**Driverless floor sweeper for halls and shops**

**Who needs it**
- Warehouses, shops and cleaning contractors who sweep large hard floors every day and lack staff for it.
- They buy from our dealers' catalogue and expect to change wear parts themselves.

**What it must do**
- Sweep a path at least 650 mm wide at up to 1 m/s, close along walls.
- Pick up everything from fine dust to a 66 mm drinks can, without leaving a dust cloud.
- Hold 40 litres or 20 kg of litter. One person empties it without tools.
- Find its way, avoid people, and return to its dock by itself.

**Limits**
- Passes an 850 mm doorway; no longer than 1,150 mm.
- No higher than 780 mm, apart from a flexible marker.
- No heavier than 125 kg, empty but with battery.
- Dry indoor floors. Ramps up to 6° between areas, also with a full load.

**Power and dock**
- 25.6 V battery system, average draw at most 310 W.
- 5 hours of light sweeping on one charge.
- Our dock touches the front at 329 and 358 mm above the floor and charges at 25 A. Charging by hand must also be possible.

**Safety and handling**
- An emergency stop button. Taking out the litter container must also stop all driven motion.
- One person can push a dead machine aside.
- People will lean or sit on it: 1,000 N on top must leave no lasting damage.
- Sweeping tools and filter are changed with the machine standing on the floor.

**Business**
- 1,500 machines a year.
- Middle of the market: cost matters, but so does a long service life. Processes and suppliers are open.

The designer's answer:

**What the brief fixes**

The full machine weighs about 132 kg: 112 kg of its own and 20 kg of litter. On a 6° ramp it needs 1,295 N × sin 6° = 135 N, plus about 26 N of rolling drag at 2 percent. The doorway sets the width, the drinks can sets every gap on the litter's way, and the dock sets the front face.

**Sweeping 650 mm through an 850 mm door**

A roller as wide as the path would need arms and drive beside it. These take 85 mm a side here, so it would leave that strip unswept along a wall. I use a 398 mm roller and brushes that feed it from the sides. One brush alone would sweep from x -199 to 375, or 574 mm: too little. Two brushes, 390 mm across and 360 mm apart, span 750 mm, and their bristles mesh in the middle. They turn at 110 rpm, so their tips run at 2.2 m/s, nearly twice the top speed of 1.2 m/s.

**Throwing the litter over the roller**

A bin ahead of the roller needs only a low throw. But 40 litres at 400 mm wide and 250 mm high is 400 mm long, just where brushes and front wheel must go. So the roller throws over its top into a rear bin, which slides out backward.

A 180 W motor drives the roller through a toothed belt, 16 to 40 teeth: 2,000 rpm becomes 800 rpm, and the tips run at 6.7 m/s. Light sweeping takes about 55 W, or at most 0.7 N m, of 2.1 N m rated.

The tunnel's front edge stands 90 mm above the floor and 73 mm from the core of a new roller at work, so a 66 mm can passes. A worn roller works lower, and at full drop the gap shrinks to 69 mm; an edge at 76 mm would leave only 64 mm there. The front skirt is two slit rubber leaves that cover each other's slits and yield inward. The bin's mouth is 97 mm high, with its sill at z 245.

**Letting brushes and roller float**

Fixed heights would lose contact as bristles wear. Each side brush hangs on a swing arm, the roller on a pair of arms tied by a 16 mm shaft. Slotted actuator rods lift them but let them rest by their weight.

- Side brush: motor and brush, 2 kg at 180 mm, need 3.5 N m, about 4 with the arm. The actuator gives 300 N × 90 mm = 27 N m.
- Roller: about 2 kg at 127 mm needs 2.5 N m. At full drop the motor hangs 56 mm behind the pivot and adds 1 N m. The actuator gives 300 N × 58 mm = 17 N m.

The roller's 24° of travel lowers it 50 mm, enough to follow 22 mm of wear.

**Three points on the floor**

Two driven wheels turn the machine on the spot. Two castors would have to stand outside the side plates, where 60 mm is free to the hatches. A single one stands in the middle, 270 mm from each brush axis, which leaves a circle of 75 mm radius. A 75 mm castor with 18 mm offset swings within about 56 mm.

The wheels are 152 mm hub motors, rated at 7 N m. The full machine on the ramp needs 161 N × 0.076 m / 2 = 6.1 N m at each. Empty, the driven wheels carry an estimated 47 kg and need a grip of 0.3. Hub motors save gearbox, chain and separate brake; a hand lever opens each brake for pushing.

**A welded box inside a moulded skin**

Wheels, arms and bin need a stiff frame. Profiles with corner brackets would need added panels for the dust chamber. Laser-cut and bent S235 sheet, welded, is frame and chamber at once and needs no large tools at 1,500 a year. Side plates are 5 mm, plates with M4 threads mostly 4 mm, the rest mostly 3 mm. The shaft's bush seats are reamed in line after welding.

The body shell is nearly a metre long. An injection tool for it is hard to carry at this volume, so shell and bin are rotationally moulded in HDPE. The price is about one percent of scatter. At the tail, 665 mm behind the shell's datum, that is 6.7 mm; the tail slides on two pins with 12 mm of room. The bin has 5 mm a side, is guided by a narrow rail, and closes on soft seals. Covers, hatches and wheel caps are injection moulded in ABS; the front cover, filter lid and hatches have ribs.

**Keeping the dust inside**

A fan on the clean side draws air through a 280 × 200 × 60 mm filter above the bin. A baffle turns the throw downward, and twelve 10 mm slots keep larger litter off the pleats. A small motor with an eccentric weight shakes the filter clean. The cover above it comes off without tools and would bare it running, so a magnet under this cover faces a switch in the filter box's wall, with a contact in each stop channel. The fan's blades start 23 mm behind the outer face of 8 mm grille slots.

**Carrying a person**

The front cover comes down on a steel bridge after 4 mm, before it meets the lidar. Under a sitter, the filter lid's ribs come down on the handles of the filter box's cover. Sleeves carry that load to the roof.

**Power, signals and stopping**

Light sweeping takes 276 W: fan 50, roller 55, side brushes 30, wheels 50, computer and sensors 48, lamps 23, brakes and coils 20. A 25.6 V, 60 Ah lithium iron phosphate battery holds 1,536 Wh. Its 17 kg stand low in the nose, ahead of the wheels, and keep the castor loaded.

Stop button, bin switch and the switch at the filter box's cover act through two channels. Either channel drops the drive contactor, removes wheel torque and closes the brakes, while the computer stays on. A lidar, five cameras and two ultrasonic sensors guide the machine. Leads rise from an electronics tray and pass the filter box on both sides; those to moving arms have slack.

**Assembly and service**

The welded chassis takes castor, wheels, right roller arm, brush arms, air path, battery and tray. The hood is built aside, lowered over them and screwed down. The roller goes in near the end, through the left hatch, exactly as it is changed: hatch, one arm screw and two thumb screws come off, and the machine stays on the floor. The filter lies under a hinged lid and a cover with two knurled nuts.

**Check against the brief**

- Path: not yet shown. The bristles span 750 mm, but the brushes lean forward at work. To touch the floor across 650 mm they must lean about 5°, with the front tips bent by about 6 mm. Whether their weight does that is to be tested; if not, the arms need more. Along walls the bristles reach 50 mm beyond the wheel caps. Speed: met, 1.2 m/s, but less near people.
- Drinks can: gaps met, 73 mm with a new roller and 69 mm with a fully worn one. Pick-up and dust to be tested.
- Litter: the bin encloses about 47 litres, but only about 29 lie below the sill. How far it fills above that is to be tested. The 20 kg load is to be tested too.
- Emptying: no tools needed, with a hand latch, handle and carrying bar. Whether one person handles the full bin, about 23 kg, is to be tested.
- Doorway: met, 50 mm a side. Length: met, 1,040 mm over the bristles.
- Height: met, 699 mm at the spotlight; the flexible flag reaches 1,288 mm.
- Mass: met, 112 of 125 kg; skids, bumper and all other additions, such as a larger battery, must keep within the 13 kg left.
- Ramp: torque met by calculation, 6.1 of 7 N m. The grip of 0.3 is to be tested on dusty ramps. With a full load each brake must hold 5.1 N m, which its maker has yet to state.
- Draw: met by estimate, 276 W in light sweeping. Running time: to be tested. It comes to 5.6 h to empty, but only 5.0 h if a tenth of the charge is held back. A steady 310 W would give 4.95 h, and heavy litter with full fan about 3 h. Aged to 80 percent, the battery gives only 4.5 h, so a larger one or a lower draw has to be worked out.
- Dock: heights met, with a separate charge socket. For the 25 A, socket and charge module are rated at 30 A; the contacts' heating is to be tested. The bristles reach 80 mm ahead of the contacts, so the dock's foot must leave them room.
- Stopping: provided by both routes and by the filter box's cover, to be tested. Pushing: met in function, force to be tested.
- 1,000 N on top: missed at the nose, at the front half of the sides and at the tail, where it tips the empty machine. About 320 N is enough at a front corner, and 640 N at the tail. Nearer the middle: to be tested.
- Service on the floor: met for roller and filter. The side brushes' screws are reached from below, about 120 mm above the floor; to be tested.
- Avoiding people: missed without a bumper. Finding its way and docking: to be tested. Cost: not costed. Service life: not shown; the hours of motors, bearings, bushes and belt have to be worked out.

Weak spots, all still open:

- With one front support, hard leaning on a front corner can tip the machine. Its weight acts 86 mm inside the line from castor to wheel, and the corner lies 298 mm outside: 1,099 N × 86 / 298 = 317 N is enough. The middle of the nose lies 206 mm outside and takes 459 N, the sides by the covers' seam 130 mm and 727 N. Backward, the weight acts 175 mm ahead of the axle and the tail's edge lies 300 mm behind it: 1,099 N × 175 / 300 = 641 N, and less with a full bin. Skids under nose and tail must catch it; their place and ramp clearance have to be worked out for 1,000 N on a corner and on the tail's edge, and as those at the nose will stand in the bristles' sweep, wear and sweeping must be tested with them.
- The castor passes about 7 mm from a fully lowered brush and 2 mm from the front skirt. Its small wheel wants level floors. Trials over joints and door sills must show whether it needs more room or a larger wheel.
- There is no contact bumper, and the spotlight and the beacon hide part of the lidar's rear view; unless the cameras prove to cover that part, the lamps must move. Nose and tail need a bumper that opens both stop channels but leaves the dock contacts and the bin's way out free. The length limit leaves only 110 mm for it beyond the bristles, too little to brake from top speed, so near people the machine must slow down to what the bumper's travel allows.

**Not yet fit to run among people**

The model that follows still lacks the skids and the bumper, and both hold up its release.

design.py (build123d, millimetres) builds the pieces and their assembly, and ends with product, the parts list, where each made piece names the folder of its shop programs. Its other words: bodies: what moves as one, the first standing still; joins: how the copies of a body hold; joints: a tree, each at 0 in the pose drawn; loops: pins that close a linkage; couples: gears, screws, belts and cables; rolls: how it runs on the floor; cables: drawn only; order: each copy with the way it comes from, and how far; show: about six seconds of the product at work; along: threaded on before the wire is fixed; bends: pressed aside as the other moves; yearly: how many are made in a year; spec: the ratings, loads, sizes and flows of such a product; drives: what moves each axis; tools: tool points with their payload. Part 1 of 5:

FILE: design.py
"""Driverless floor sweeper. x points to its left, y from the nose to the tail, z up from the floor."""
import functools
import math

from build123d import *


ADD, CUT, KEEP = Mode.ADD, Mode.SUBTRACT, Mode.INTERSECT
sin, cos, tan = (lambda angle, f=f: f(math.radians(angle)) for f in (math.sin, math.cos, math.tan))
SIDES, HANDS = (1, -1), ("Left", "Right")
PITCH = {3: 0.5, 4: 0.7, 5: 0.8, 6: 1, 8: 1.25, 12: 1, 22: 1.5}
PLAN, SIDE, FRONT = Plane.XY, Plane.YZ, Plane.XZ  # they look up, to the left and ahead

# ------------------------------------------------------------------------------------------------ sizes: body shell
SHELL_WALL, SKIN = 5, 3
NOSE_R, CHEEK_R, WAIST_R, HIP_R, TAIL_R, TAIL_ANGLE = 430, 26, 330, 120, 380, 26
HULL = [  # height, nose y, cheek x, waist x, waist y, hip x, tail y
    (138, 18, 231, 292, 282, 291, 954), (220, 18, 223, 294, 280, 292, 954), (300, 18, 212, 295, 284, 293, 954), (370, 19, 200, 292, 298, 290, 953),
    (440, 21, 185, 279, 322, 277, 950), (510, 27, 166, 262, 352, 260, 947), (600, 40, 138, 240, 392, 238, 942)]
CHIN_Z, CHIN_R, FLANK_X, TAIL_FLAT_Y, TAIL_EDGE_Z, SKIRT_END_Y = 138, 9, 284, 944, 383, 786
RIDGE_Y, RIDGE_Z, FRONT_PITCH, REAR_PITCH, TOP_FLANGE = 388, 587, 12.4, -5.3, 30
TOP_HALF = [(0, 8, 330), (160, 68, 34), (231, 392, 500), (242, 872, 90), (0, 976, 330)]  # outline of the top covers: x, y, radius
RECESS = [(294, -60), (294, 326, 66), (1000, 384), (1000, -60)]  # the lower flank steps in behind this crease
SCOOP_PLANE = Plane((263.5, 750, 450), (-0.026, 1, 0), (cos(13), 0.026 * cos(13), sin(13)))
SCOOP = [(-420, -72), (260, -48), (260, 62), (-420, 66)]
LABEL, LABEL_DEPTH = [(-386, -64, 8), (-92, -50, 6), (-106, -14, 8), (-358, -30, 8)], 1  # seat of the name plate, in the scoop
ARCH_R, ARCH_FLARE_R, ARCH_HEIGHT = 83, 107, 13
RECESS_BLEND, SCOOP_BLEND, ARCH_BLEND = 16, 10, 20
LAND_Y, LAND = 50, [(0, 205), (50, 255), (50, 452), (0, 502)]  # flat behind the face panel
FACE_OPENING = [(203, 170, 6), (199, 230, 6), (118, 230, 10), (118, 485, 40)]
FLOOR_OPENING = [(110, 74, 60), (208, 80, 36), (248, 196, 40), (250, 290), (250, 320, 8)]
DATUM_Y, RIVET_NUT_D, RIVET_NUT_HEAD = 274, 7, (10, 1)  # the shell is located across this line, near lidar and hatches, and is free to grow and shrink from its middle
CHIN_SCREWS, CHIN_FLOAT = [(84, 56), (263, DATUM_Y)], (4, 3)  # each slides so far either way in a slot of the deck
TAIL_SCREWS, TAIL_PIN_D, TAIL_PIN_L, TAIL_FLOAT = [(46, 408)], 12, 25, 12  # the tail slides on two pins, and stands so far off the roof's flange
REAR_CAMERA_Z = 487

# ------------------------------------------------------------------------------------------------ sizes: face, covers, hatches
FACE_HALF, FACE_GAP = [(225, 165, 6), (161, 491, 64)], 0.8
FACE_AXIS_Y, FACE_PROFILE = 435, [(100, 60), (412, 60), (430, 236, 30), (429, 405, 900), (409, 560), (100, 560)]  # radius, height
FACE_SCREWS = [(133, 270), (133, 436)]
SLOT_HALF, SLOT_Z, SLOT_FLOOR_Y, SLOT_R = 168, (179, 220), 22, 330
SONAR_X, SONAR_Z, SONAR_D, SONAR_Y = 80, 201, 19, 31
EYE_X, EYE_Z, EYE_Y = 98, 410, 33
WINDOW_W, WINDOW_H, WINDOW_Z, WINDOW_Y = 132, 43, 404, 17
PANE_W, PANE_H, PANE_RISE, PANE_SEAM, WINDOW_T = 52, 36, 1, 0.5, 2  # a clear pane in the middle of the dark window, before the colour camera
CAMERA_W, CAMERA_H, CAMERA_Z, CAMERA_Y, CAMERA_DIP = 85, 24, 469, 21, 30  # its lenses look down over the ramp below it
CAMERA_EARS, COLOUR_EARS, EAR_Y, EAR_T = 52, 30, 32, 2.5
CONTACT_W, CONTACT_H, CONTACT_T, CONTACT_Z, CONTACT_PITCH, CONTACT_EDGE = 64, 12, 12, (329, 358), 40, 2
CONTACT_BOSS, CONTACT_THREAD = 8, 9  # two bosses reach through the face, so that the lug is clamped on brass alone
COVER_GAP, COVER_LEAN, COVER_EDGE_R, COVER_SEAM, CROWN_R, CROWN_FLAT = 3, 10, 6, 1, 1800, 2
FRONT_TOP, REAR_TOP = (Plane(Pos(0, RIDGE_Y, 626) * Rot(pitch, 0, 0)) for pitch in (14.8, 1))
REAR_COVER_SIDE = [(0, 0.3, 5), (55, 12, 20), (110, 40, 33)]  # height, how far the wall tucks in, its lean
CONSOLE = Plane(REAR_TOP.location * Pos(0, 447, 0) * Rot(-28, 0, 0))  # the rear slope with the controls
COVER_SCREWS, COVER_WELL_D, COVER_SEAT, COVER_EAR = [(123, -43)], 13, 30, [(203, 264), (134, 346), (231, 396)]  # the front cover unscrews, to board, fuses and plugs
COVER_MAGNETS, COVER_RESTS, COVER_PEGS, PEG_D, PEG_L = [(59, -341)], [(205, -25)], [(121, -322)], 10.5, 9
SEAM_SEAL_HALF, SEAM_SEAL_LAP, SEAM_SEAL_T = 212, 10, 2
REAR_COVER_SCREWS = [(209, 45), (214, 200), (92, 521)]
COVER_RIB_XS, COVER_RIB_YS, COVER_RIB_ENDS, COVER_RIB_T = (26, 78), (-115, -190, -265), (-346, -16), 1.4  # the outer two run from the shell's nose to the bridge
LONG_BOSS = 34  # the tall bosses are bored clear so far
STRIP_AT, STRIP_ANGLE, STRIP_L, STRIP_W, STRIP_T, STRIP_BOARD_Z, STRIP_SCREW_PITCH = (163, -175), 10, 206, 10, 2, 12, 224
PEDESTAL = Plane(FRONT_TOP.location * Pos(0, -51, 0))
PEDESTAL_HALF, PEDESTAL_LEAN, PEDESTAL_WALL, PEDESTAL_SCREW = [(66, -52, 38), (76, 48, 14)], 14, 2.5, (48, -10)
PEDESTAL_TOP = Plane(Pos(0, 0, 23.5) * Rot(-6.8, 0, 0))
PEDESTAL_GROOVE, LIDAR_WINDOW = (6, 0.8), (-38, -44, 38, 40)  # the cover is sunk round the pedestal: wide, deep
LIDAR_PLAY, LIDAR_COLLAR, LIDAR_SHOULDER = 3.5, (76, 53, 5), -10
VENTS = [(6, 44, 4.5), (6, 42, 9), (6, 40, 13.5)]  # from y, to y, height
LIDAR = Plane(PEDESTAL.location * PEDESTAL_TOP.location)
LIDAR_DOME_D, LIDAR_DOME_H, LIDAR_BASE, LIDAR_SCREWS = 54, 34, -31, [(24, 18), (24, -18)]
GUARD_H, GUARD_T, GUARD_SCREW = 44.5, 2, (40, 33)
LAMP_PAD_Z, BEACON_AT, SPOT_AT, FLAG_AT = 623, (-185, 423), (172, 440), (186, 528)
FLAG_D, FLAG_L, SOCKET_D, SOCKET_H, SOCKET_FLOOR, SOCKET_STUD = 5, 660, 14, 12, 3, 14
FLAG_SPRING_D, FLAG_SPRING_L, FLAG_GRIP = 8, 60, 15  # the rod bends over on a close-wound spring
LID_HALF, LID_Y, LID_STEP, HINGE_X, HINGE_PITCH = 180, (182, 438), 3.5, 55, 25
LID_RIBS = [(222, 16), (277, 20), (347, 21), (388, 16)]  # y and depth; under a sitter the deep ones come down on the box cover's handles
SCREEN_AT, STOP_AT, POWER_AT, CHARGE_AT = (0, 52), (-118, 44), (96, 44), (136, 40)
HATCH = [(302, 134, 5), (302, 315, 62), (488, 323, 24), (511, 34, 5), (402, 36, 8), (362, 134, 18)]
HATCH_WALL, HATCH_SEAT, HATCH_BACK, HATCH_SCREWS = 2.5, 4, 7.5, [(320, 149), (488, 52)]
STAY_Y, STAY_ZS, STAY_W, STAY_FOOT = (302, 504), (235, 311), 20, 24  # two bars behind each hatch, which its rim and ribs lie on; belt and motor screws are reached between them
STAY_SCREWS = [(y, z) for z in STAY_ZS for y in (STAY_Y[0] - STAY_FOOT, STAY_Y[1] + STAY_FOOT)]
POD = [(-116, 58, 8), (-42, -54, 12), (66, -40, 16), (50, 56, 14)]  # the flank's camera insert
POD_H, POD_WALL, POD_CAMERA, POD_CAMERA_SIZE, POD_EARS, POD_SCREW, POD_BACK_SCREW = 9, 2, (-5, -4), (38, 60), 26, (-40, -33), (-62, 30)
POD_DIP = 38  # the lenses of the flank and rear cameras look down, at feet and at drops

# ------------------------------------------------------------------------------------------------ sizes: running gear
AXLE_Y, WHEEL_R, TYRE_X, TYRE_W, RIM_R = 636, 76, 255, 48, 66
CAP_X, CAP_R, CAP_H, CAP_WALL, CAP_SCREW_R, CAP_SCREW_ANGLE = 304, 69, 21, 2.5, 57, 56
AXLE_D, AXLE_FLAT, BLOCK_T, BLOCK_HALF, BLOCK_TOP, BLOCK_SCREWS = 16, 7, 34, 45, 40, [(33, 4), (33, 28)]
AXLE_CAP_SIZE, AXLE_CAP_SCREW, CLIP_AT = (52, 30, 10), 17, (560, 300)
CASTOR_Y, CASTOR_H, CASTOR_D, CASTOR_W, CASTOR_TRAIL = 316, 100, 75, 25, 18  # it swings all round between the side brushes and the front skirt
CASTOR_PLATE, CASTOR_HOLES = (77, 67), [(30, 25), (30, -25)]
CASTOR_PAD, CASTOR_PAD_T, CASTOR_PAD_BEND, CASTOR_LEG_END = (80, 74), 6, 8, 24  # the flat of a channel under the deck, whose legs end ahead of the cross shaft
RELEASE_L, RELEASE_AT, RELEASE_SWING = 130, 15, 30  # hand lever of each wheel's brake, reached from behind with the bin out

# ------------------------------------------------------------------------------------------------ sizes: chassis
HEAVY, TAPPED, PLATE = 5, 4, 3  # thicknesses: side plates and arms, plates that take M4 threads, the rest
CLINCH_D, SMALL_CLINCH_D, STANDOFF_D = 8.7, 5.4, 4.2  # holes for self-clinching nuts M6 and M4, and a standoff M3
FLOAT_HOLE, THICK_WASHER_T = 11, 3  # an M5 screw has 3 of play all round for the weldment, under a washer thick enough to bridge the hole
FRAME_X, FRAME_LOW, FRAME_TOP, CHAMBER_LOW = 211, 40, 387, 22
FRAME_OUT, DECK_Z, ROOF_Z, BRACKET_X = FRAME_X + HEAVY, CHIN_Z - TAPPED, FRAME_TOP + TAPPED, FLANK_X - HATCH_BACK
TUNNEL_Y, BULKHEAD_Y = 376, 582
BULKHEAD_BACK = BULKHEAD_Y + TAPPED
TUNNEL_LOW, TUNNEL_KNEE, TUNNEL_RISE, TUNNEL_SLOPES, TUNNEL_R = 90, 128, 230, (55, 25), 96  # 90 clear of the floor, and 69 of a worn roller's core at full drop, for cans and bottles
TUNNEL_TOP = (TUNNEL_Y + TUNNEL_RISE * cos(TUNNEL_SLOPES[0]), TUNNEL_KNEE + TUNNEL_RISE * sin(TUNNEL_SLOPES[0]))  # the wall curves round the roller, 16 off its tips, and on to the mouth
MOUTH_HALF, MOUTH_Z, RAMP_L, RAMP_ANGLE = 165, (245, 342), 88, 60
SKIRT_T, SKIRT_LOW, SKIRT_SCREWS_X, FRONT_SKIRT_Z, REAR_SKIRT_Z = 3, 4, (60, 180), TUNNEL_LOW + 8, 30
FLAP_T, FLAP_LOW, FINGERS, FINGER_PITCH, FINGER_SLIT = 1, 2, 18, 21, 3  # the front skirt: two leaves, whose fingers cover each other's slits and yield inward to litter
SIDE_SKIRT_Y, SIDE_SKIRT_Z, SIDE_SKIRT_SCREWS, OUTRIGGER_Y, ROD_L = 481, 30, (-85, -45, 45, 85), 524, 210
OUTRIGGER_W = 16
TRAY_Z, TRAY_X, TRAY_Y, TRAY_SCREWS = FRAME_TOP + TAPPED, 244, (235, 458), [(233, 260), (233, 430)]  # it lies flat on a flange of each side plate
BATTERY_SIZE, BATTERY_Y, BATTERY_SCREWS = (250, 175, 230), 222, [(70, 99), (70, -99)]
BOARD_SIZE, BOARD_Y, BOARD_LIFT, BOARD_SCREWS = (240, 110), 172, 6, [(114, 49), (114, -49), (0, 49), (0, -49)]
BRIDGE_Y, BRIDGE_W, BRIDGE_Z, BRIDGE_XS, BRIDGE_GAP = 340, 70, 575, (92, 245, 270), 4  # knee, heel and toe; leant on, the front cover comes down on it before it meets the lidar
BRIDGE_SCREWS = [(259, BRIDGE_Y - 22), (259, BRIDGE_Y + 22)]
MAST_HALF, MAST_TOE, MAST_W, MAST_SCREWS = 33, 64, 60, [(52, BRIDGE_Y - 17), (52, BRIDGE_Y + 17)]
BOXES = {  # on the tray: centre, size, and how far apart the two screws stand along y
    "Computer": ((135, 360), (120, 140, 48), 156), "Wheel driver": ((-150, 378), (97, 125, 31), 141), "Roller driver": ((-160, 268), (86, 36, 26), 50),
    "Contactor": ((-66, 312), (42, 42, 52), 58), "Main fuse": ((-66, 405), (30, 60, 28), 76), "Fuse block": ((-4, 292), (64, 80, 34), 96),
    "Charge module": ((52, 330), (40, 80, 30), 96)}
SOCKETS = {  # on top of each box
    "Computer": {"Board": (-40, -56), "Depth": (-14, -56), "Colour": (12, -56), "Lidar": (-44, 0), "Right flank": (-14, 56), "Screen": (12, 56), "Left flank": (38, 56), "Rear": (-40, 56)},
    "Wheel driver": {"Plus": (36, -48), "Minus": (12, -48), "Brakes": (-12, -48), "Bus": (-36, -48), "Left": (4, 48), "Right": (-26, 48)},
    "Charge module": {"Battery": (0, -28), "Dock plus": (-10, 0), "Dock minus": (10, 0), "Socket": (0, 28)},
    "Fuse block": {"Drive": (0, 30), "Battery": (20, 30), "Return": (-20, 30), "Minus": (0, 4), "Roller": (-20, -4), "Fan": (20, -4), "Board": (-20, -28), "Logic": (20, -28)},
    "Roller driver": {"Bus": (28, 0), "Supply": (0, 0), "Motor": (-28, 0)}, "Contactor": {"In": (10, 10), "Out": (-10, 10), "Coil": (0, -12)}, "Main fuse": {"In": (0, 18), "Out": (0, -18)}}
BATTERY_POSTS = {"Minus": 38, "Plus": 56, "Charge": 74, "Bus": 92, "Switch": 110}  # keyed sockets, which stand up through a window in the tray
POST_Y, POST_D, POST_WINDOW = 254, 15, (74, 96, 24)  # window: middle, wide, deep
PLUGS = {  # on the main board
    "Drive supply": (-94, 44), "Logic supply": (-73, 44), "Coil": (-57, 44), "Brakes": (-44, 44), "Bin switch": (-32, 44), "Stop": (-17, 44), "Wheel bus": (14, 44), "Roller bus": (30, 44),
    "Fan": (46, 44), "Computer": (95, 44), "Shaker": (-111, 33), "Box switch": (-97, 20), "Beacon": (-111, 18), "Roller lift": (-111, -2), "Spotlight": (111, 18), "Battery bus": (111, -2),
    **{f"{hand} {what}": (side * x, -44) for hand, side in (("Left", 1), ("Right", -1)) for what, x in (("brush", 96), ("lift", 77), ("strip", 59), ("lamp", 42), ("sonar", 22))}}
BOARD_T, LIGHT_BOARD_SIZE, LIGHT_PLUG_X = 1.6, (236, 14), 102

# ------------------------------------------------------------------------------------------------ sizes: brushes
BRUSH_X, BRUSH_Y, DISC_R, DISC_Z, DISC_T = 180, 115, 80, 121, 6
TUFT_ROWS = [(74, 195, 26, 72), (66, 184, 24, 72), (54, 152, 24, 54)]  # root radius, tip radius, tip height, count
BRUSH_PIVOT, BRUSH_ARM_HALF, BRUSH_WEB, BRUSH_EYE, BRUSH_DROP = (295, 170), 27.5, -24, (-90, -2), 8
BRUSH_SEAT_R, BRUSH_FLANGE_END = 29.5, 24  # the motor's seat is wider than the arm, whose flanges end so far behind the motor's axis
MOTOR_SCREW_R, HUB_SCREW_R, HUB_TOP = 22, 23, 143
PIVOT_D, PIVOT_FOOT, PIVOT_GROOVE = 12, (24, 2.3), (9, 1.15)  # foot across and thick; groove for DIN 6799 9
HUB_DS, HUB_SPIGOT_L, HUB_FLANGE_T = (12, 19.9, 58, 30), 3, 6  # bore, spigot, flange and boss
LIFT_L, EYE_W, EYE_PLAY, STUD_D, STUD_SHORT, STUD_LONG, RUNNING_FIT = 150, 12, 0.3, 8, 4, 10.5, 0.04
FLOAT = 18  # each actuator's rod ends in a slot: the brush lies on the floor by its weight, and rides up over what it meets
ROLLER_PIVOT, ROLLER_ARM_L, ROLLER_RAISED, ROLLER_DROP, ROLLER_EYE = (356, 118), 127, -7, 24, (-12, 58)  # the drop follows 22 of wear
ROLLER_R, ROLLER_CORE_R, ROLLER_HALF, ROLLER_SHAFT_D, ROLLER_PLAY = 80, 24, 199, 20, 0.5
ROLLER_ROWS, ROLLER_ROW_GAP = 4, 5  # double rows: with two up and two down, the roller passes a square of 118
SPIGOT_D, SPIGOT_L, SPIGOT_TIP, COLLAR_D, COLLAR_T, DOG_D, DOG_L, DOG_AT = ROLLER_SHAFT_D - 0.2, 26, (7, 12), 32, 3, 6, 40, 9  # stub shafts, and their pins in the roller's slots
DOOR_HOLE = [(385, 40, 3), (544, 40, 3), (544, 164, 3), (407, 164, 10), (385, 132, 30)]  # the roller is drawn out to the left
DOOR, DOOR_SCREWS, DOOR_WAY = [(381, 22, 6), (550, 22, 6), (550, 170, 6), (404, 170, 14), (381, 136, 30)], [(416, 31), (480, 174)], (445, 99)  # the roller's axis as it passes the shell
ARM_X, IDLE_ARM_X, CROSS_D, CROSS_FLATS, JOURNAL_L = FRAME_OUT + 1.5, FRAME_OUT + PLATE + 4.5, 16, 12, 32  # the left arm stands outside the door, with room for the weldment's width
CROSS_COLLAR, THRUST_T, CROSS_PLAY = (28, 12), 1.5, 0.2  # collar DIN 705: it and the right arm locate the swing frame on the right plate alone
DRIVE_HOLE = (CROSS_D + 0.05, CROSS_FLATS + 0.05, 1)  # broached in each arm: length, width, corner radius
BEARING_BORE, BEARING_D, BEARING_W, HOUSING_SEAT, HOUSING_D, HOUSING_SCREW_R = 15, 35, 15.9, 6.5, 42, 26  # bearing 3202: two rows, as each stub stands in one
HOUSING_FLANGE, HOUSING_CAP = (64, 5), (41, 29)  # across and thick; outside and inside
BEARING_SEAT_D, JOURNAL_D = BEARING_D - 0.02, BEARING_BORE + 0.01  # N7 and k6
BELT_PITCH, BELT_W, BELT_TEETH, BELT_TEETH_ON, BELT_CENTRES, BELT_ANGLE, PULLEY_X = 5, 15, 115, (16, 40), 216.7, 135, 261  # belt HTD 5M
BELT_GUARD_R, BELT_GUARD_H, BELT_GUARD_WALL, BELT_GUARD_SCREWS = (38, 42), 48.5, 2.5, [(70, 0), (160, 0)]
BELT_GUARD_NOTCHES = [(0, 152), (BELT_CENTRES, 137)]  # for the key to each pulley's set screw: pulley's place, direction
BELT_GUARD_STEP = (116, 2.5)  # the rim is lower where it swings behind the hatch's stays: as far as, by
ROLLER_MOTOR_SCREW_R, ROLLER_MOTOR_TURN = 23, 22.5  # turned so that the key passes the belt
KEY_X, KEY_L, KEY_W, KEY_DEPTH = 251, 20, 5, 3  # key DIN 6885
ROLLER_MOTOR = (ROLLER_ARM_L + BELT_CENTRES * cos(BELT_ANGLE), BELT_CENTRES * sin(BELT_ANGLE))
ARM = Plane((0, *ROLLER_PIVOT), (0, cos(ROLLER_RAISED), sin(ROLLER_RAISED)), (1, 0, 0))

# ------------------------------------------------------------------------------------------------ sizes: air path and bin
FILTER_SIZE, FILTER_Y, FILTER_RIM, SEAL_T, SEAL_GAP, ROD_X = (280, 200, 60), 700, 15, 10, 7, 151
BOX_HALF, BOX_END_Y, BOX_TOP, GLAND_AT = 164, 808, 562, (640, 535)
FILTER_Z = ROOF_Z + SEAL_GAP
SHAKER_Z, COVER_Z, SLEEVE_Z = FILTER_Z + FILTER_SIZE[2], BOX_TOP + SEAL_GAP, ROOF_Z + 5.2
SLEEVE_D, SLEEVE_WALL, SLEEVE_L = 10, 1.5, (COVER_Z - SLEEVE_Z - 1.6) / 2  # two on each rod, with a washer between: the stop of the box cover
SPRING_D, SPRING_WIRE, SPRING_COILS, SPRING_FREE, SPRING_L = 17, 2, 4.5, 33, SLEEVE_Z + SLEEVE_L - SHAKER_Z - PLATE  # 112 N each: 20 kPa on the filter's seal
SHAKER_TAB_X, SHAKER_RISE, SHAKER_SCREW, WEIGHT_D, WEIGHT_L, WEIGHT_THROW, WEIGHT_BORE, WEIGHT_AT = 36, 28, 12.5, 25, 12, 6, 5, 6  # 27 N at 3000 rpm
BOX_HANDLE_X = 70
FAN_Z, FAN_R, FAN_INLET, FAN_BACK_Y, FAN_MOUNTS, FAN_SCREW_R, MOUNT_H = 478, 110, 150, 478, [(142, 70), (142, -70)], 29, 10
CAGE_HALF, CAGE_WALL_HALF, CAGE_BEND, CAGE_FOOT, CAGE_SLOT, CAGE_PITCH, GRILLE_SLOT, GRILLE_PITCH = 122, 117.5, 4, 32, 6, 10, 8, 12
FAN_GUARD_GAP, FAN_GUARD_LOW, FAN_GUARD_R, FAN_GUARD_SCREW = 4, 42, 82, (90, 84)  # it closes the cage down past the bulkhead's top, to a slot that no finger enters (ISO 13857)
BAFFLE, BAFFLE_HALF, BAFFLE_T = [(BULKHEAD_BACK, 366), (625, 366), (692, 306)], 158, 2  # it stands between the mouth and the filter, and turns the throw down into the bin
ROOF_SLOTS, ROOF_SLOT, ROOF_SLOT_PITCH = 12, 10, 14.5  # the bars between them keep paper and film off the pleats
BIN_WALL, BIN_EDGE_R, BIN_ROOT_R, BIN_END_Y, BIN_LOW, BIN_FLOOR_END = 4, 10, 3, 960, FRAME_LOW + HEAVY, 880
BIN_SIDE_GAP, BIN_TOP_GAP, BIN_FRONT_GAP = 5, 13, 14  # room for the moulding's scatter of one percent, which the seals take up
BIN_X, BIN_TOP, BIN_Y, BIN_WING_Y = FRAME_X - BIN_SIDE_GAP, FRAME_TOP - BIN_TOP_GAP, BULKHEAD_BACK + BIN_FRONT_GAP, 791
BIN_HALF = [(BIN_X, BIN_Y, 18), (BIN_X, BIN_WING_Y, 8), (283, BIN_WING_Y, 14), (281, 868, 100), (98, BIN_END_Y, 150)]
BIN_LEAD, BIN_TAIL_RISE, BIN_OPEN_Y = (40, 8), 15, 845  # lead-in under the front: long, high; the tail clears the foot of a ramp; the mouth runs on into the top
BAR_Y, BAR_Z, BAR_D, BAR_THREAD, BIN_GROOVE = 772, 330, 20, 16, (26, 6)  # carrying bar over the centre of mass; the grooves for its screws: wide, deep
BAR_X = BIN_X - BIN_GROOVE[1] - BIN_WALL - 1.6
BULB_X, BULB_Z, BULB_W, PILE_X, PILE_Y = 178, 232, 18, 180, 860  # a bulb seal round the mouth, and a brush seal under the roof
BULB_H, PILE_H = BIN_FRONT_GAP + 0.4, BIN_TOP_GAP + 0.4  # as the bin presses them: free, they stand 20 and 17 high
RAIL_W, RAIL_PLAY, RAIL_LEAD, RAIL_WELDS = 30, 1, 50, (625, 730, 835)  # the bin is guided by a narrow groove in its underside, which the scatter hardly moves
HANDLE_Y, HANDLE_Z, HANDLE_PITCH = 925, 262, 112
MAGNET_H, STRIKE_T, BIN_SWITCH_AT, BIN_SWITCH_GAP = 5, 2, (-70, 890), 4
BOX_SWITCH_AT, BOX_MAGNET_X, MAGNET_TAB = (770, 525), BOX_HALF - 2 - BIN_SWITCH_GAP - MAGNET_H, (28, 26)  # the switch in the filter box's right wall: y, z; tab under the box cover: long, wide
LATCH_Y, LATCH_Z, LATCH_GRIP, TONGUE, TONGUE_RAMP, LATCH_NOTCH = TAIL_FLAT_Y - SHELL_WALL - TAIL_FLOAT, 415, 18.1, (54, 26, 4), (14, 3), 26  # tongue: long, wide, thick; ramp: long, high
BIN_STEP_Y, BIN_STEP = LATCH_Y - LATCH_GRIP - TONGUE[2], (84, 19)  # the tongue wedges behind this step, and holds the bin against its seal: wide, deep


# ------------------------------------------------------------------------------------------------ sketch and feature helpers
def outline(corners, inset=0.0):
    """A closed wire through corners (x, y, radius), moved inward by inset."""
    pts = [Vector(c[0], c[1]) for c in corners]
    hand = math.copysign(1, sum(a.cross(b).Z for a, b in zip(pts, pts[1:] + pts[:1])))
    stops = []
    for k, p in enumerate(pts):
        a, b = (p - pts[k - 1]).normalized(), (pts[(k + 1) % len(pts)] - p).normalized()
        bend = math.atan2(a.cross(b).Z, a.dot(b))
        p = p + Vector(-a.Y - b.Y, a.X + b.X) * (hand * inset / (1 + a.dot(b)))
        r = max(corners[k][2] - inset * hand * math.copysign(1, bend), 0.3) if len(corners[k]) > 2 and corners[k][2] else 0
        reach = r * math.tan(abs(bend) / 2)
        stops.append((p - a * reach, p + (b - a).normalized() * (r / math.cos(bend / 2) - r), p + b * reach) if r else (p,))
    edges = []
    for here, there in zip(stops, stops[1:] + stops[:1]):
        if len(here) == 3:
            edges.append(Edge.make_three_point_arc(*here))
        if (there[0] - here[-1]).length > 1e-5:
            edges.append(Edge.make_line(here[-1], there[0]))
    return Wire(edges)


def both(half):
    """Points on the left, and their mirror images on the right."""
    return half + [(-c[0], *c[1:]) for c in half[::-1] if c[0]]


def rect(x0, y0, x1, y1, r=0):
    return [(x0, y0, r), (x1, y0, r), (x1, y1, r), (x0, y1, r)]


def centred(x, y, w, h, r=0):
    return rect(x - w / 2, y - h / 2, x + w / 2, y + h / 2, r)


def pill(x, y, w, h):
    return centred(x, y, w, h, min(w, h) / 2)


def ring_of(r, count, start=0, centre=(0, 0)):
    return [(centre[0] + r * cos(start + 360 * k / count), centre[1] + r * sin(start + 360 * k / count)) for k in range(count)]


def region(corners, inset=0.0):
    face = Face(outline(corners, inset))
    return face if face.normal_at().Z > 0 else -face


def strip(points, thickness, radius):
    """The section of a bent sheet: the points lie on one face, the metal to their left."""
    pts, near, far = [Vector(*p) for p in points], [], []
    for k, p in enumerate(pts):
        a = (p - pts[k - 1] if k else pts[1] - p).normalized()
        b = (pts[k + 1] - p).normalized() if k + 1 < len(pts) else a
        q = p + Vector(-a.Y - b.Y, a.X + b.X) * (thickness / (1 + a.dot(b)))
        radii = (0, 0) if k in (0, len(pts) - 1) else (radius + thickness, radius) if a.cross(b).Z > 0 else (radius, radius + thickness)
        near.append((p.X, p.Y, radii[0]))
        far.append((q.X, q.Y, radii[1]))
    return near + far[::-1]


def prism(plane, corners, low, high, inset=0.0):
    return Solid.extrude(plane.offset(low) * region(corners, inset), plane.z_dir * (high - low))


def taper(plane, *levels):
    """A ruled loft through (height, corners, inset)."""
    return Solid.make_loft([plane.offset(height) * outline(corners, inset) for height, corners, inset in levels], ruled=True)


def flare(plane, corners, low, high, angle, inset=0.0):
    """A drafted extrusion: the outline lies in the plane, and the walls lean in by the angle as they rise."""
    return taper(plane, *[(h, corners, h * tan(angle) + inset / cos(angle)) for h in (low, high)])


def pins(plane, spots, d, low, high, draft=0.0):
    """Cylinders on a plane; with draft they are d across at low and widen toward high."""
    places = [Plane(plane.location * Pos(x, y, low)) for x, y in spots]
    return [Solid.make_cone(d / 2, d / 2 + (high - low) * tan(draft), high - low, p) if draft else Solid.make_cylinder(d / 2, high - low, p) for p in places]


def holes(plane, spots, d, low, high, draft=0.0):
    add(pins(plane, spots, d, low, high, draft), mode=CUT)


def spun(profile, inset=0.0, plane=PLAN):
    """A profile (radius, height, corner radius) revolved about the plane's z."""
    return plane * Solid.revolve(FRONT * region(profile, inset), 360, Axis.Z)


def hexagon(across, plane, low, high):
    return prism(plane, ring_of(across / 2 / cos(30), 6), low, high)


def wrap(circles):
    """The face inside a band round circles (x, y, radius), which are listed anticlockwise."""
    ways = []
    for (x0, y0, r0), (x1, y1, r1) in zip(circles, circles[1:] + circles[:1]):
        ways.append(math.degrees(math.atan2(y1 - y0, x1 - x0) - math.acos((r0 - r1) / math.hypot(x1 - x0, y1 - y0))))
    arcs = [Edge.make_three_point_arc(*[(x + r * cos(a + (b - a) % 360 * t), y + r * sin(a + (b - a) % 360 * t)) for t in (0, 0.5, 1)])
            for (x, y, r), a, b in zip(circles, ways[-1:] + ways, ways)]
    return Face(Wire(arcs + [Edge.make_line(a @ 1, b @ 0) for a, b in zip(arcs, arcs[1:] + arcs[:1])]))


def countersunk(plane, spots, screw, depth):
    """Holes for ISO 10642 screws, whose heads lie flush with the plane."""
    head, clear = 1.12 * screw, 0.55 * screw
    add([spun([(0, 0), (head, 0), (clear, clear - head), (clear, -depth), (0, -depth)], plane=Plane(plane.location * Pos(*spot))) for spot in spots], mode=CUT)


def blind(plane, spots, d, depth):
    """Tapped holes that go down from the plane, each with its deeper core hole."""
    holes(plane, spots, d, -depth, 0)
    holes(plane, spots, d - PITCH[d] if d < 8 else 6.8, -depth - 2 * PITCH[d], 0)


def reverse(plane):
    """The same plane seen from its other side, its y kept."""
    return Plane(plane.origin, -plane.x_dir, -plane.z_dir)


def twin(shape):
    return [shape, shape.mirror(Plane.YZ)]


def within(frame, place):
    return Plane(frame.location * (place.location if isinstance(place, Plane) else place))


def seen_from(frame, plane):
    """The plane in the coordinates of a frame."""
    return Plane(frame.location.inverse() * plane.location)


def on_side(plane, side):
    """A plane of the left flank, or its fellow on the right, where x runs the other way."""
    flip = lambda v: Vector(side * v.X, v.Y, v.Z)
    return Plane(flip(plane.origin), flip(plane.x_dir) * side, flip(plane.z_dir))


def screw_bosses(plane, spots, end, top, screw, room):
    """Drafted bosses for thread-forming screws, which hang from a moulding's skin down to end."""
    for boss in pins(plane, spots, 2.1 * screw, end, top, 0.5):
        add(boss & room)


def pilot_holes(plane, spots, end, depth, screw, room=None):
    """Cored holes in the bosses; with a room, they reach up to its roof."""
    for pin in pins(plane, spots, 0.8 * screw, end - 1, end + depth, -0.5):
        add(pin & room if room else pin, mode=CUT)


# ------------------------------------------------------------------------------------------------ body shell
TOP = both(TOP_HALF)
FRONT_SEAM, REAR_SEAM = (Plane(Pos(0, RIDGE_Y, RIDGE_Z) * Rot(pitch, 0, 0)) for pitch in (FRONT_PITCH, REAR_PITCH))
SIDE_OPENING = [(299, -20), (299, 318, 65), (491, 326, 27), (514, 33), (AXLE_Y - ARCH_R, 33), (AXLE_Y - ARCH_R, WHEEL_R + ARCH_R, ARCH_R),
                (AXLE_Y + ARCH_R, WHEEL_R + ARCH_R, ARCH_R), (AXLE_Y + ARCH_R, 38), (SKIRT_END_Y, 38), (SKIRT_END_Y, TAIL_EDGE_Z, 24), (1000, TAIL_EDGE_Z), (1000, -20)]
TOP_OPENING = both([(x, y, 1 if (x, y) == COVER_EAR[1] else max([*r, TOP_FLANGE + 10])) for x, y, *r in TOP_HALF[:2] + COVER_EAR + TOP_HALF[3:]])  # with an ear for each screw of the front cover
POD_OPENING = [(SCOOP_PLANE.origin.Y + POD_CAMERA[0] + u, SCOOP_PLANE.origin.Z + POD_CAMERA[1] + v, 8) for u, v in both([(22, -34), (34, 0), (22, 34)])]
REAR_OPENING, REAR_CAMERA_SCREWS = centred(0, REAR_CAMERA_Z, *(size + 1 for size in POD_CAMERA_SIZE), 12.5), both([(POD_EARS, REAR_CAMERA_Z)])


def top_outline(seam):
    return [(x, (y - RIDGE_Y) / seam.z_dir.Z, r) for x, y, r in TOP]


def hull_plan(nose, cheek, waist, waist_y, hip, tail):
    angle = math.degrees(math.asin((cheek - CHEEK_R) / NOSE_R))
    apex, point = nose - NOSE_R * (1 / cos(angle) - 1), tail + TAIL_R * (1 / cos(TAIL_ANGLE) - 1)
    return both([(0, apex, NOSE_R), (cheek, apex + cheek * tan(angle), CHEEK_R), (waist, waist_y, WAIST_R),
                 (hip, point - hip * tan(TAIL_ANGLE), HIP_R * hip / 290), (0, point, TAIL_R)])


@functools.cache
def hull(inset):
    return Solid.make_loft([Pos(0, 0, z + inset * (z == CHIN_Z)) * outline(hull_plan(*row), inset * (1.03 if z > 400 else 1)) for z, *row in HULL])


def hollow(plane, corners, deep, lean, inset, blend):
    """What a recess takes out of the shell: its floor lies in the plane, and blends into its leaning sides."""
    room = flare(plane, corners, 0, deep, -lean, -inset * cos(lean) * tan(45 - lean / 2))
    return room.fillet(blend + inset, room.faces().sort_by(Axis(plane.origin, plane.z_dir))[0].edges())


@functools.cache
def shell_form(inset):
    """The closed body as it leaves the mould; with an inset, the room inside it."""
    with BuildPart() as form:
        add(hull(inset))
        fillet(form.edges().group_by(Axis.Z)[0], CHIN_R - inset)
        add(prism(PLAN, rect(-FLANK_X - 2, 430, FLANK_X + 2, 806, 12), 8 + inset, 200, inset))  # skirt
        for seam in (FRONT_SEAM, REAR_SEAM):  # shoulder, and the flange under each cover
            top, less = top_outline(seam), inset * tan(22.5)
            top = [(x, y, r + 7 * inset * (x == 0 and y > 0)) for x, y, r in top]  # the wall is thicker in the corner at the tail
            add(taper(seam, (-800, top, -120), (-120 - inset, top, less - 119), (-inset, top, less + 1)), mode=KEEP)
        add(twin(hollow(SIDE.offset(FLANK_X - inset), RECESS, 18, 66, inset, RECESS_BLEND)), mode=CUT)
        add(twin(hollow(SCOOP_PLANE.offset(-inset), SCOOP, 30, 60, inset, SCOOP_BLEND)), mode=CUT)
        add(twin(flare(SCOOP_PLANE.offset(-inset - LABEL_DEPTH), LABEL, 0, 1.5 * LABEL_DEPTH, -66, -inset * cos(66) * tan(12))), mode=CUT)
        arch = rect(AXLE_Y - ARCH_FLARE_R, -200, AXLE_Y + ARCH_FLARE_R, WHEEL_R + ARCH_FLARE_R, ARCH_FLARE_R - 1)
        add(twin(flare(SIDE.offset(FLANK_X), arch, -8, ARCH_HEIGHT - inset, 56, inset) & prism(PLAN, rect(0, 0, 400, 900), 20 + inset, 300)))
        feet = [e for e in form.edges() if all(abs(abs(v.X) - FLANK_X + inset) < 0.01 and abs(v.Y - AXLE_Y) < ARCH_FLARE_R + 1 for v in e.vertices()) and e.center().Z > 30]
        fillet(feet, ARCH_BLEND + inset)
        add(prism(SIDE, LAND, -300, 300, -inset), mode=CUT)
        y = TAIL_FLAT_Y - inset
        z, fill = RIDGE_Z + (y - RIDGE_Y) * tan(REAR_PITCH) - inset, 0.4 * inset  # the melt fills the inner corner over the tail's flat
        add(prism(SIDE, [(y, 0), (1000, 0), (1000, 700), *([(y - 2 * fill, 700), (y - 2 * fill, z + fill), (y, z - fill)] if inset else [(y, 700)])], -400, 400), mode=CUT)
    return form.part.solid()


def shell_holes():
    """Drilled holes: the plane of the outer face, the spots on it, the diameter."""
    pods = [(on_side(SCOOP_PLANE, s), [(s * u, v)], d) for s in SIDES for (u, v), d in ((POD_SCREW, 3.4), (POD_BACK_SCREW, 4))]
    tail = Plane((0, TAIL_FLAT_Y, 0), (-1, 0, 0), (0, 1, 0))
    return [(FRONT_SEAM, both(COVER_MAGNETS), 4.5), (FRONT_SEAM, both(COVER_PEGS), PEG_D + 1), (FRONT_SEAM, both(COVER_SCREWS), RIVET_NUT_D),
            (REAR_SEAM, both(REAR_COVER_SCREWS), 5), (FRONT.offset(-LAND_Y), both(FACE_SCREWS), 5),
            (Plane((0, 0, CHIN_Z), (-1, 0, 0), (0, 0, -1)), both(CHIN_SCREWS), RIVET_NUT_D), (tail, both(TAIL_SCREWS), TAIL_PIN_D + 0.5), (tail, REAR_CAMERA_SCREWS, 3.4), *pods]


def make_body_shell():
    with BuildPart() as shell:
        add(shell_form(0))
        add(shell_form(SHELL_WALL), mode=CUT)
        add(prism(SIDE, SIDE_OPENING, -400, 400), mode=CUT)  # hatches, wheels and bin
        add(prism(PLAN, both(FLOOR_OPENING), 100, 150), mode=CUT)
        add(prism(FRONT, both(FACE_OPENING), -110, 0), mode=CUT)
        add(prism(PLAN, TOP_OPENING, 490, 700, TOP_FLANGE), mode=CUT)
        add(prism(SIDE, POD_OPENING, -400, 400), mode=CUT)
        add(prism(FRONT, REAR_OPENING, -1000, -900), mode=CUT)
        add(prism(FRONT, pill(0, LATCH_Z - 50, 2 * LATCH_NOTCH, 2 * (50 + LATCH_NOTCH)), -1000, -900), mode=CUT)  # notch for the bin's latch
        for plane, spots, d in shell_holes():
            holes(plane, spots, d, -SHELL_WALL - 1, 1)
    return shell.part


# ------------------------------------------------------------------------------------------------ face
@functools.cache
def face_form(inset):
    with BuildPart() as form:
        profile = Plane((0, FACE_AXIS_Y, 0), (-sin(45), -cos(45), 0), (-cos(45), sin(45), 0)) * region(FACE_PROFILE, inset)
        revolve(profile, Axis((0, FACE_AXIS_Y, 0), (0, 0, 1)), 90)
        add(taper(FRONT, *[(-y, both([(189 + 0.6 * y, 100), (129 + 0.6 * y, 530)]), inset / cos(31)) for y in (-10, 130)]), mode=KEEP)  # bevelled cheeks
        add(flare(FRONT.offset(-70), both(FACE_HALF), -50, 75, 1.5, inset), mode=KEEP)
    return form.part.solid()


@functools.cache
def face_recesses(grow):
    """The pockets of the face; grown by a wall, their backs."""
    floor = lambda y: FRONT.offset(-y - grow)
    angle = math.degrees(math.asin((SLOT_HALF - 6) / SLOT_R))
    apex = SLOT_FLOOR_Y - SLOT_R * (1 / cos(angle) - 1)
    corner = apex + SLOT_HALF * tan(angle)
    slot = prism(PLAN, both([(0, apex, SLOT_R), (SLOT_HALF, corner, 3), (SLOT_HALF + 46, corner - 30), (SLOT_HALF + 46, -20)]), 100, 300, -grow)
    slot &= prism(SIDE, [(-30, SLOT_Z[0] - 5), (90, SLOT_Z[0] + 1), (90, SLOT_Z[1] - 1), (-30, SLOT_Z[1] + 3)], -300, 300, -grow)
    inner = centred(0, CAMERA_Z, CAMERA_W + 7, CAMERA_H + 3, 5)
    camera = taper(FRONT, (-CAMERA_Y - grow, inner, -grow * 0.4), (-3 - grow, rect(-82, 421, 82, CAMERA_Z + 14.5, 8), -grow * 0.4))
    camera = camera.fuse(flare(floor(CAMERA_Y), rect(-48, CAMERA_Z + 8, 48, CAMERA_Z + 13.5 + grow), 0, 20, -3)) if grow else camera
    window = flare(floor(WINDOW_Y), centred(0, WINDOW_Z, WINDOW_W + 1, WINDOW_H + 1, 3), 0, 20, -14, -grow * 0.8)
    eyes = Solid.make_loft([FRONT.offset(-y - grow) * Pos(EYE_X, z) * Wire.make_circle(r + grow * 0.8) for y, z, r in ((EYE_Y, EYE_Z, 16.5), (3, EYE_Z - 12, 32))])
    contacts = [flare(floor(CONTACT_T), pill(0, z, CONTACT_W + 6, CONTACT_H + 5), 0, 14, -8, -grow * 0.85) for z in CONTACT_Z]
    return [slot, camera, window, *twin(eyes), *contacts]


PANE = centred(0, PANE_RISE, PANE_W, PANE_H, 3)
CONTACT_SCREWS = [spot for z in CONTACT_Z for spot in both([(CONTACT_PITCH / 2, z)])]


def make_face_panel(drilled=True):
    behind = Plane((0, 0, 0), (-1, 0, 0), (0, 1, 0))
    ears, sonars = both([(CAMERA_EARS, CAMERA_Z)]) + both([(COLOUR_EARS, WINDOW_Z)]), both([(SONAR_X, SONAR_Z)])
    with BuildPart() as face:
        add(face_form(0))
        add(hull(-FACE_GAP), mode=CUT)
        add(face_form(SKIN), mode=CUT)
        for back in face_recesses(SKIN):
            add(back & face_form(SKIN / 2))
        screw_bosses(FRONT, both(FACE_SCREWS), -LAND_Y, 0, 4.2, face_form(SKIN / 2))
        screw_bosses(FRONT, ears, -EAR_Y, 0, 2.9, face_form(SKIN / 2))
        add(pins(FRONT, sonars, SONAR_D + 4, -SONAR_Y - 14, -SONAR_Y + 3, 0.5))  # sleeves of the ultrasonic sensors
        for recess in face_recesses(0):
            add(recess, mode=CUT)
        pilot_holes(FRONT, both(FACE_SCREWS), -LAND_Y, 40, 4.2, face_form(SKIN - 0.5))
        pilot_holes(FRONT, ears, -EAR_Y, 9, 2.9)
        holes(behind, sonars, SONAR_D - 0.1, SONAR_Y - 8, SONAR_Y + 20, 0.5)
        holes(behind, both([(EYE_X, EYE_Z)]), 22.3, EYE_Y - 1, EYE_Y + 8)
        if drilled:
            holes(behind, CONTACT_SCREWS, CONTACT_BOSS + 0.3, CONTACT_T - 1, CONTACT_T + 6)
        add(prism(behind, pill(0, CAMERA_Z, CAMERA_W + 1, CAMERA_H + 1), CAMERA_Y - 1, CAMERA_Y + 6), mode=CUT)
        add(prism(behind, centred(0, WINDOW_Z, 46, 35, 4), WINDOW_Y - 1, WINDOW_Y + 6), mode=CUT)
    return face.part


def make_camera_window():
    with BuildPart() as pane:
        with BuildSketch():
            RectangleRounded(WINDOW_W, WINDOW_H, 2.5)
            add(region(PANE, -PANE_SEAM), mode=CUT)
        extrude(amount=WINDOW_T)
    return pane.part


def make_camera_pane():
    with BuildPart() as pane:
        extrude(region(PANE), amount=WINDOW_T)
    return pane.part


def make_dock_contact():
    with BuildPart() as bar:
        with BuildSketch():
            SlotOverall(CONTACT_W, CONTACT_H)
        extrude(amount=CONTACT_T)
        chamfer(bar.edges().group_by(Axis.Z)[-1], CONTACT_EDGE)
        add(pins(PLAN, both([(CONTACT_PITCH / 2, 0)]), CONTACT_BOSS, -SKIN, 0))
        blind(reverse(PLAN).offset(SKIN), both([(CONTACT_PITCH / 2, 0)]), 4, CONTACT_THREAD)
    return bar.part

# ------------------------------------------------------------------------------------------------ top covers
def crown(plane, inset):
    """All that lies under a cover's top: flat along the middle, curving down to each side."""
    r, centre = CROWN_R - inset, CROWN_FLAT - CROWN_R
    height = lambda x: centre + math.sqrt(r * r - x * x)
    flat = math.sqrt(r * r - (centre + inset) ** 2)
    with BuildPart() as under:
        with BuildSketch(Plane(plane.location * FRONT.location)):
            with BuildLine():
                for s in SIDES:
                    ThreePointArc((s * flat, -inset), (s * 200, height(200)), (s * 300, height(300)))
                Line((-flat, -inset), (flat, -inset))
                Polyline((300, height(300)), (300, -250), (-300, -250), (-300, height(300)))
            make_face()
        extrude(amount=700, both=True)
    return under.part


def past_seam(seam, way):
    """The room of the other cover, in this one's coordinates."""
    return prism(seen_from(seam, PLAN), rect(-400, RIDGE_Y - way * COVER_SEAM, 400, RIDGE_Y + way * 700), 300, 900)


def lamp_pad(spot):
    return seen_from(REAR_SEAM, Plane((*spot, LAMP_PAD_Z)))


FLAG_PAD = Plane(seen_from(REAR_SEAM, Plane((*FLAG_AT, LAMP_PAD_Z))).origin)
LID = rect(-LID_HALF, LID_Y[0], LID_HALF, LID_Y[1], 20)
HINGE_Y = LID_Y[0] - 1


@functools.cache
def front_cover_form(inset):
    with BuildPart() as form:
        add(flare(PLAN, top_outline(FRONT_SEAM), COVER_GAP - 2 * inset, 60, COVER_LEAN, inset))
        add(prism(PLAN, rect(-400, -500, 400, 40 + inset), -20, 100), mode=KEEP)
        add(crown(seen_from(FRONT_SEAM, FRONT_TOP), inset), mode=KEEP)
        fillet([e for e in form.edges() if min(v.Z for v in e.vertices()) > 8 and e.center().Y < 39 and outer_edge(form.part, e)], COVER_EDGE_R - inset)
    return form.part.solid()


def outer_edge(part, edge):
    """Is this a sharp edge, where two faces meet at more than 20 degrees?"""
    faces = [f for f in part.faces() if any(edge.is_same(e) for e in f.edges())]
    return faces[0].normal_at(edge @ 0.5).get_angle(faces[-1].normal_at(edge @ 0.5)) > 20


def strip_plane(side):
    """The top of a light strip, which lies in the front cover's crown."""
    x, y = STRIP_AT
    lean = math.degrees(math.asin(x / CROWN_R))
    return Plane(FRONT_TOP.location * Pos(side * x, y, CROWN_FLAT - CROWN_R * (1 - cos(lean))) * Rot(0, side * lean, 0) * Rot(0, 0, 90 - side * STRIP_ANGLE))


def strip_board_plane(side):
    top = seen_from(FRONT_SEAM, strip_plane(side))
    return Plane((top.origin.X, top.origin.Y, STRIP_BOARD_Z), Vector(top.x_dir.X, top.x_dir.Y).normalized(), (0, 0, 1))


UNDER_PEDESTAL = Plane(seen_from(FRONT_SEAM, PEDESTAL).origin)


def cover_wells(grow):
    """The wells for the heads of the front cover's screws; grown by a wall, their backs."""
    return pins(PLAN, both(COVER_SCREWS), COVER_WELL_D + 2 * grow, COVER_SEAT - grow, COVER_SEAT + 10, 2)


def cover_ribs():
    """A grid under the front cover. The two outer ribs run on beside the lidar, where they stand just over the bridge"""
    (inner, outer), (nose, end), edge, over = COVER_RIB_XS, COVER_RIB_ENDS, BRIDGE_Y - BRIDGE_W / 2, BRIDGE_Z + BRIDGE_GAP
    bars = [rect(x - COVER_RIB_T / 2, nose, x + COVER_RIB_T / 2, end if abs(x) == outer else COVER_RIB_YS[0]) for x in (inner, -inner, outer, -outer)]
    bars += [centred(0, y, 2 * outer, COVER_RIB_T) for y in COVER_RIB_YS]
    room = prism(seen_from(FRONT_SEAM, SIDE), [(edge - 34, over - 34), (edge - 5, over), (RIDGE_Y, over), (RIDGE_Y, over - 34)], -100, 100)
    return [flare(PLAN, bar, 0, 50, -0.5).cut(room) for bar in bars]


def make_front_cover(drilled=True):
    room, ends = front_cover_form(SKIN / 2), both([(STRIP_SCREW_PITCH / 2, 0)])
    with BuildPart() as cover:
        add(front_cover_form(0))
        add(front_cover_form(SKIN), mode=CUT)
        add(past_seam(FRONT_SEAM, 1), mode=CUT)
        for spots, end, size in ((COVER_MAGNETS, STRIKE_T + MAGNET_H, 2.9), (COVER_PEGS, 0, 5)):  # bosses for the magnets, roots of the pegs
            screw_bosses(PLAN, both(spots), end, 50, size, room)
            pilot_holes(PLAN, both(spots), end, 50, size, front_cover_form(SKIN - 0.5))
        add([flare(PLAN, centred(*spot, 1.4, 16), 0, 50, -0.5) & room for spot in both(COVER_RESTS)])  # ribs for the rear corners to rest on
        peg = [(2.07, -PEG_L), (PEG_D / 2 - 1.5, -PEG_L), (PEG_D / 2 - 0.05, 3 - PEG_L), (PEG_D / 2, 0), (2 - tan(0.5), 0)]  # hollow, with a tapered tip
        add([spun(peg, plane=Plane(Pos(*spot))) for spot in both(COVER_PEGS)])
        add([rib & room for rib in cover_ribs()])
        screw_bosses(PLAN, both(COVER_SCREWS), RIVET_NUT_HEAD[1], COVER_SEAT, 5, room)  # each bears on its rivet nut's head
        add([boss & room for boss in cover_wells(SKIN - 0.5)])
        add(cover_wells(0), mode=CUT)
        holes(PLAN, both(COVER_SCREWS), 6, 0, COVER_SEAT + 1, -0.5)
        for side in SIDES:  # a rebate for each light strip, and bosses for its board
            top, board = seen_from(FRONT_SEAM, strip_plane(side)), strip_board_plane(side)
            add(flare(top.offset(-STRIP_T - 2), pill(0, 0, STRIP_L + 4, STRIP_W + 4), 0, 2.2, -30))
            screw_bosses(board, ends, 0, 40, 2.9, room)
            pilot_holes(board, ends, 0, 40, 2.9, front_cover_form(SKIN - 0.5))
            add(flare(top.offset(-STRIP_T), pill(0, 0, STRIP_L + 0.4, STRIP_W + 0.4), 0, 4, -8), mode=CUT)
            add(prism(board, pill(0, 0, STRIP_L - 8, STRIP_W - 4), 1, 40), mode=CUT)
        (wide, deep), foot = PEDESTAL_GROOVE, seen_from(FRONT_SEAM, PEDESTAL)
        add(flare(foot, both(PEDESTAL_HALF), -deep, 1, -30, -wide).cut(flare(foot, both(PEDESTAL_HALF), -2, 2, PEDESTAL_LEAN)), mode=CUT)
        add(flare(UNDER_PEDESTAL, rect(*LIDAR_WINDOW, 8), -2.5, 5, 1, -2))  # a rim keeps water from the window that the lidar rises through
        add(flare(UNDER_PEDESTAL, rect(*LIDAR_WINDOW, 8), -10, 10, -1), mode=CUT)
        if drilled:
            holes(UNDER_PEDESTAL, both([PEDESTAL_SCREW]), 4.5, -8, 4)
    return cover.part


@functools.cache
def rear_cover_form(inset):
    top = seen_from(REAR_SEAM, REAR_TOP)
    with BuildPart() as form:
        add(Solid.make_loft([Pos(0, 0, h or COVER_GAP - 2 * inset) * outline(top_outline(REAR_SEAM), tuck + inset / cos(lean)) for h, tuck, lean in REAR_COVER_SIDE]))
        add(prism(PLAN, rect(-400, -30 - inset, 400, 700), -20, 200), mode=KEEP)
        add(crown(top, inset), mode=KEEP)
        add(prism(seen_from(REAR_SEAM, CONSOLE), rect(-400, -100, 400, 300), -inset, 100), mode=CUT)
        fillet([e for e in form.edges() if min(v.Z for v in e.vertices()) > 8 and e.center().Y > -29 and outer_edge(form.part, e)], COVER_EDGE_R - inset)
        for pad, r in ((lamp_pad(BEACON_AT), 20), (lamp_pad(SPOT_AT), 28), (FLAG_PAD, 13)):  # flat seats for the lamps and the flag
            add(pins(pad, [(0, 0)], 2 * (r - inset * 0.7) + 24 * tan(20), -12 - inset, -inset, -20))
        add(flare(top, LID, -20, 10, -20, -1 - inset).cut(crown(top, inset + LID_STEP)), mode=CUT)  # the lid's ledge
    return form.part.solid()


def rear_cover_holes():
    """Drilled holes for the hinges and the controls: the plane of the outer face, the spots on it, the diameter."""
    hinges = [seen_from(REAR_SEAM, REAR_TOP).from_local_coords((x, y, -SKIN / 2)) for x, y in hinge_screws(-1)]
    return [(PLAN.offset(hinges[0].Z + SKIN / 2), [(p.X, p.Y) for p in hinges], 5), (seen_from(REAR_SEAM, CONSOLE), [STOP_AT, POWER_AT, CHARGE_AT], 22.3)]
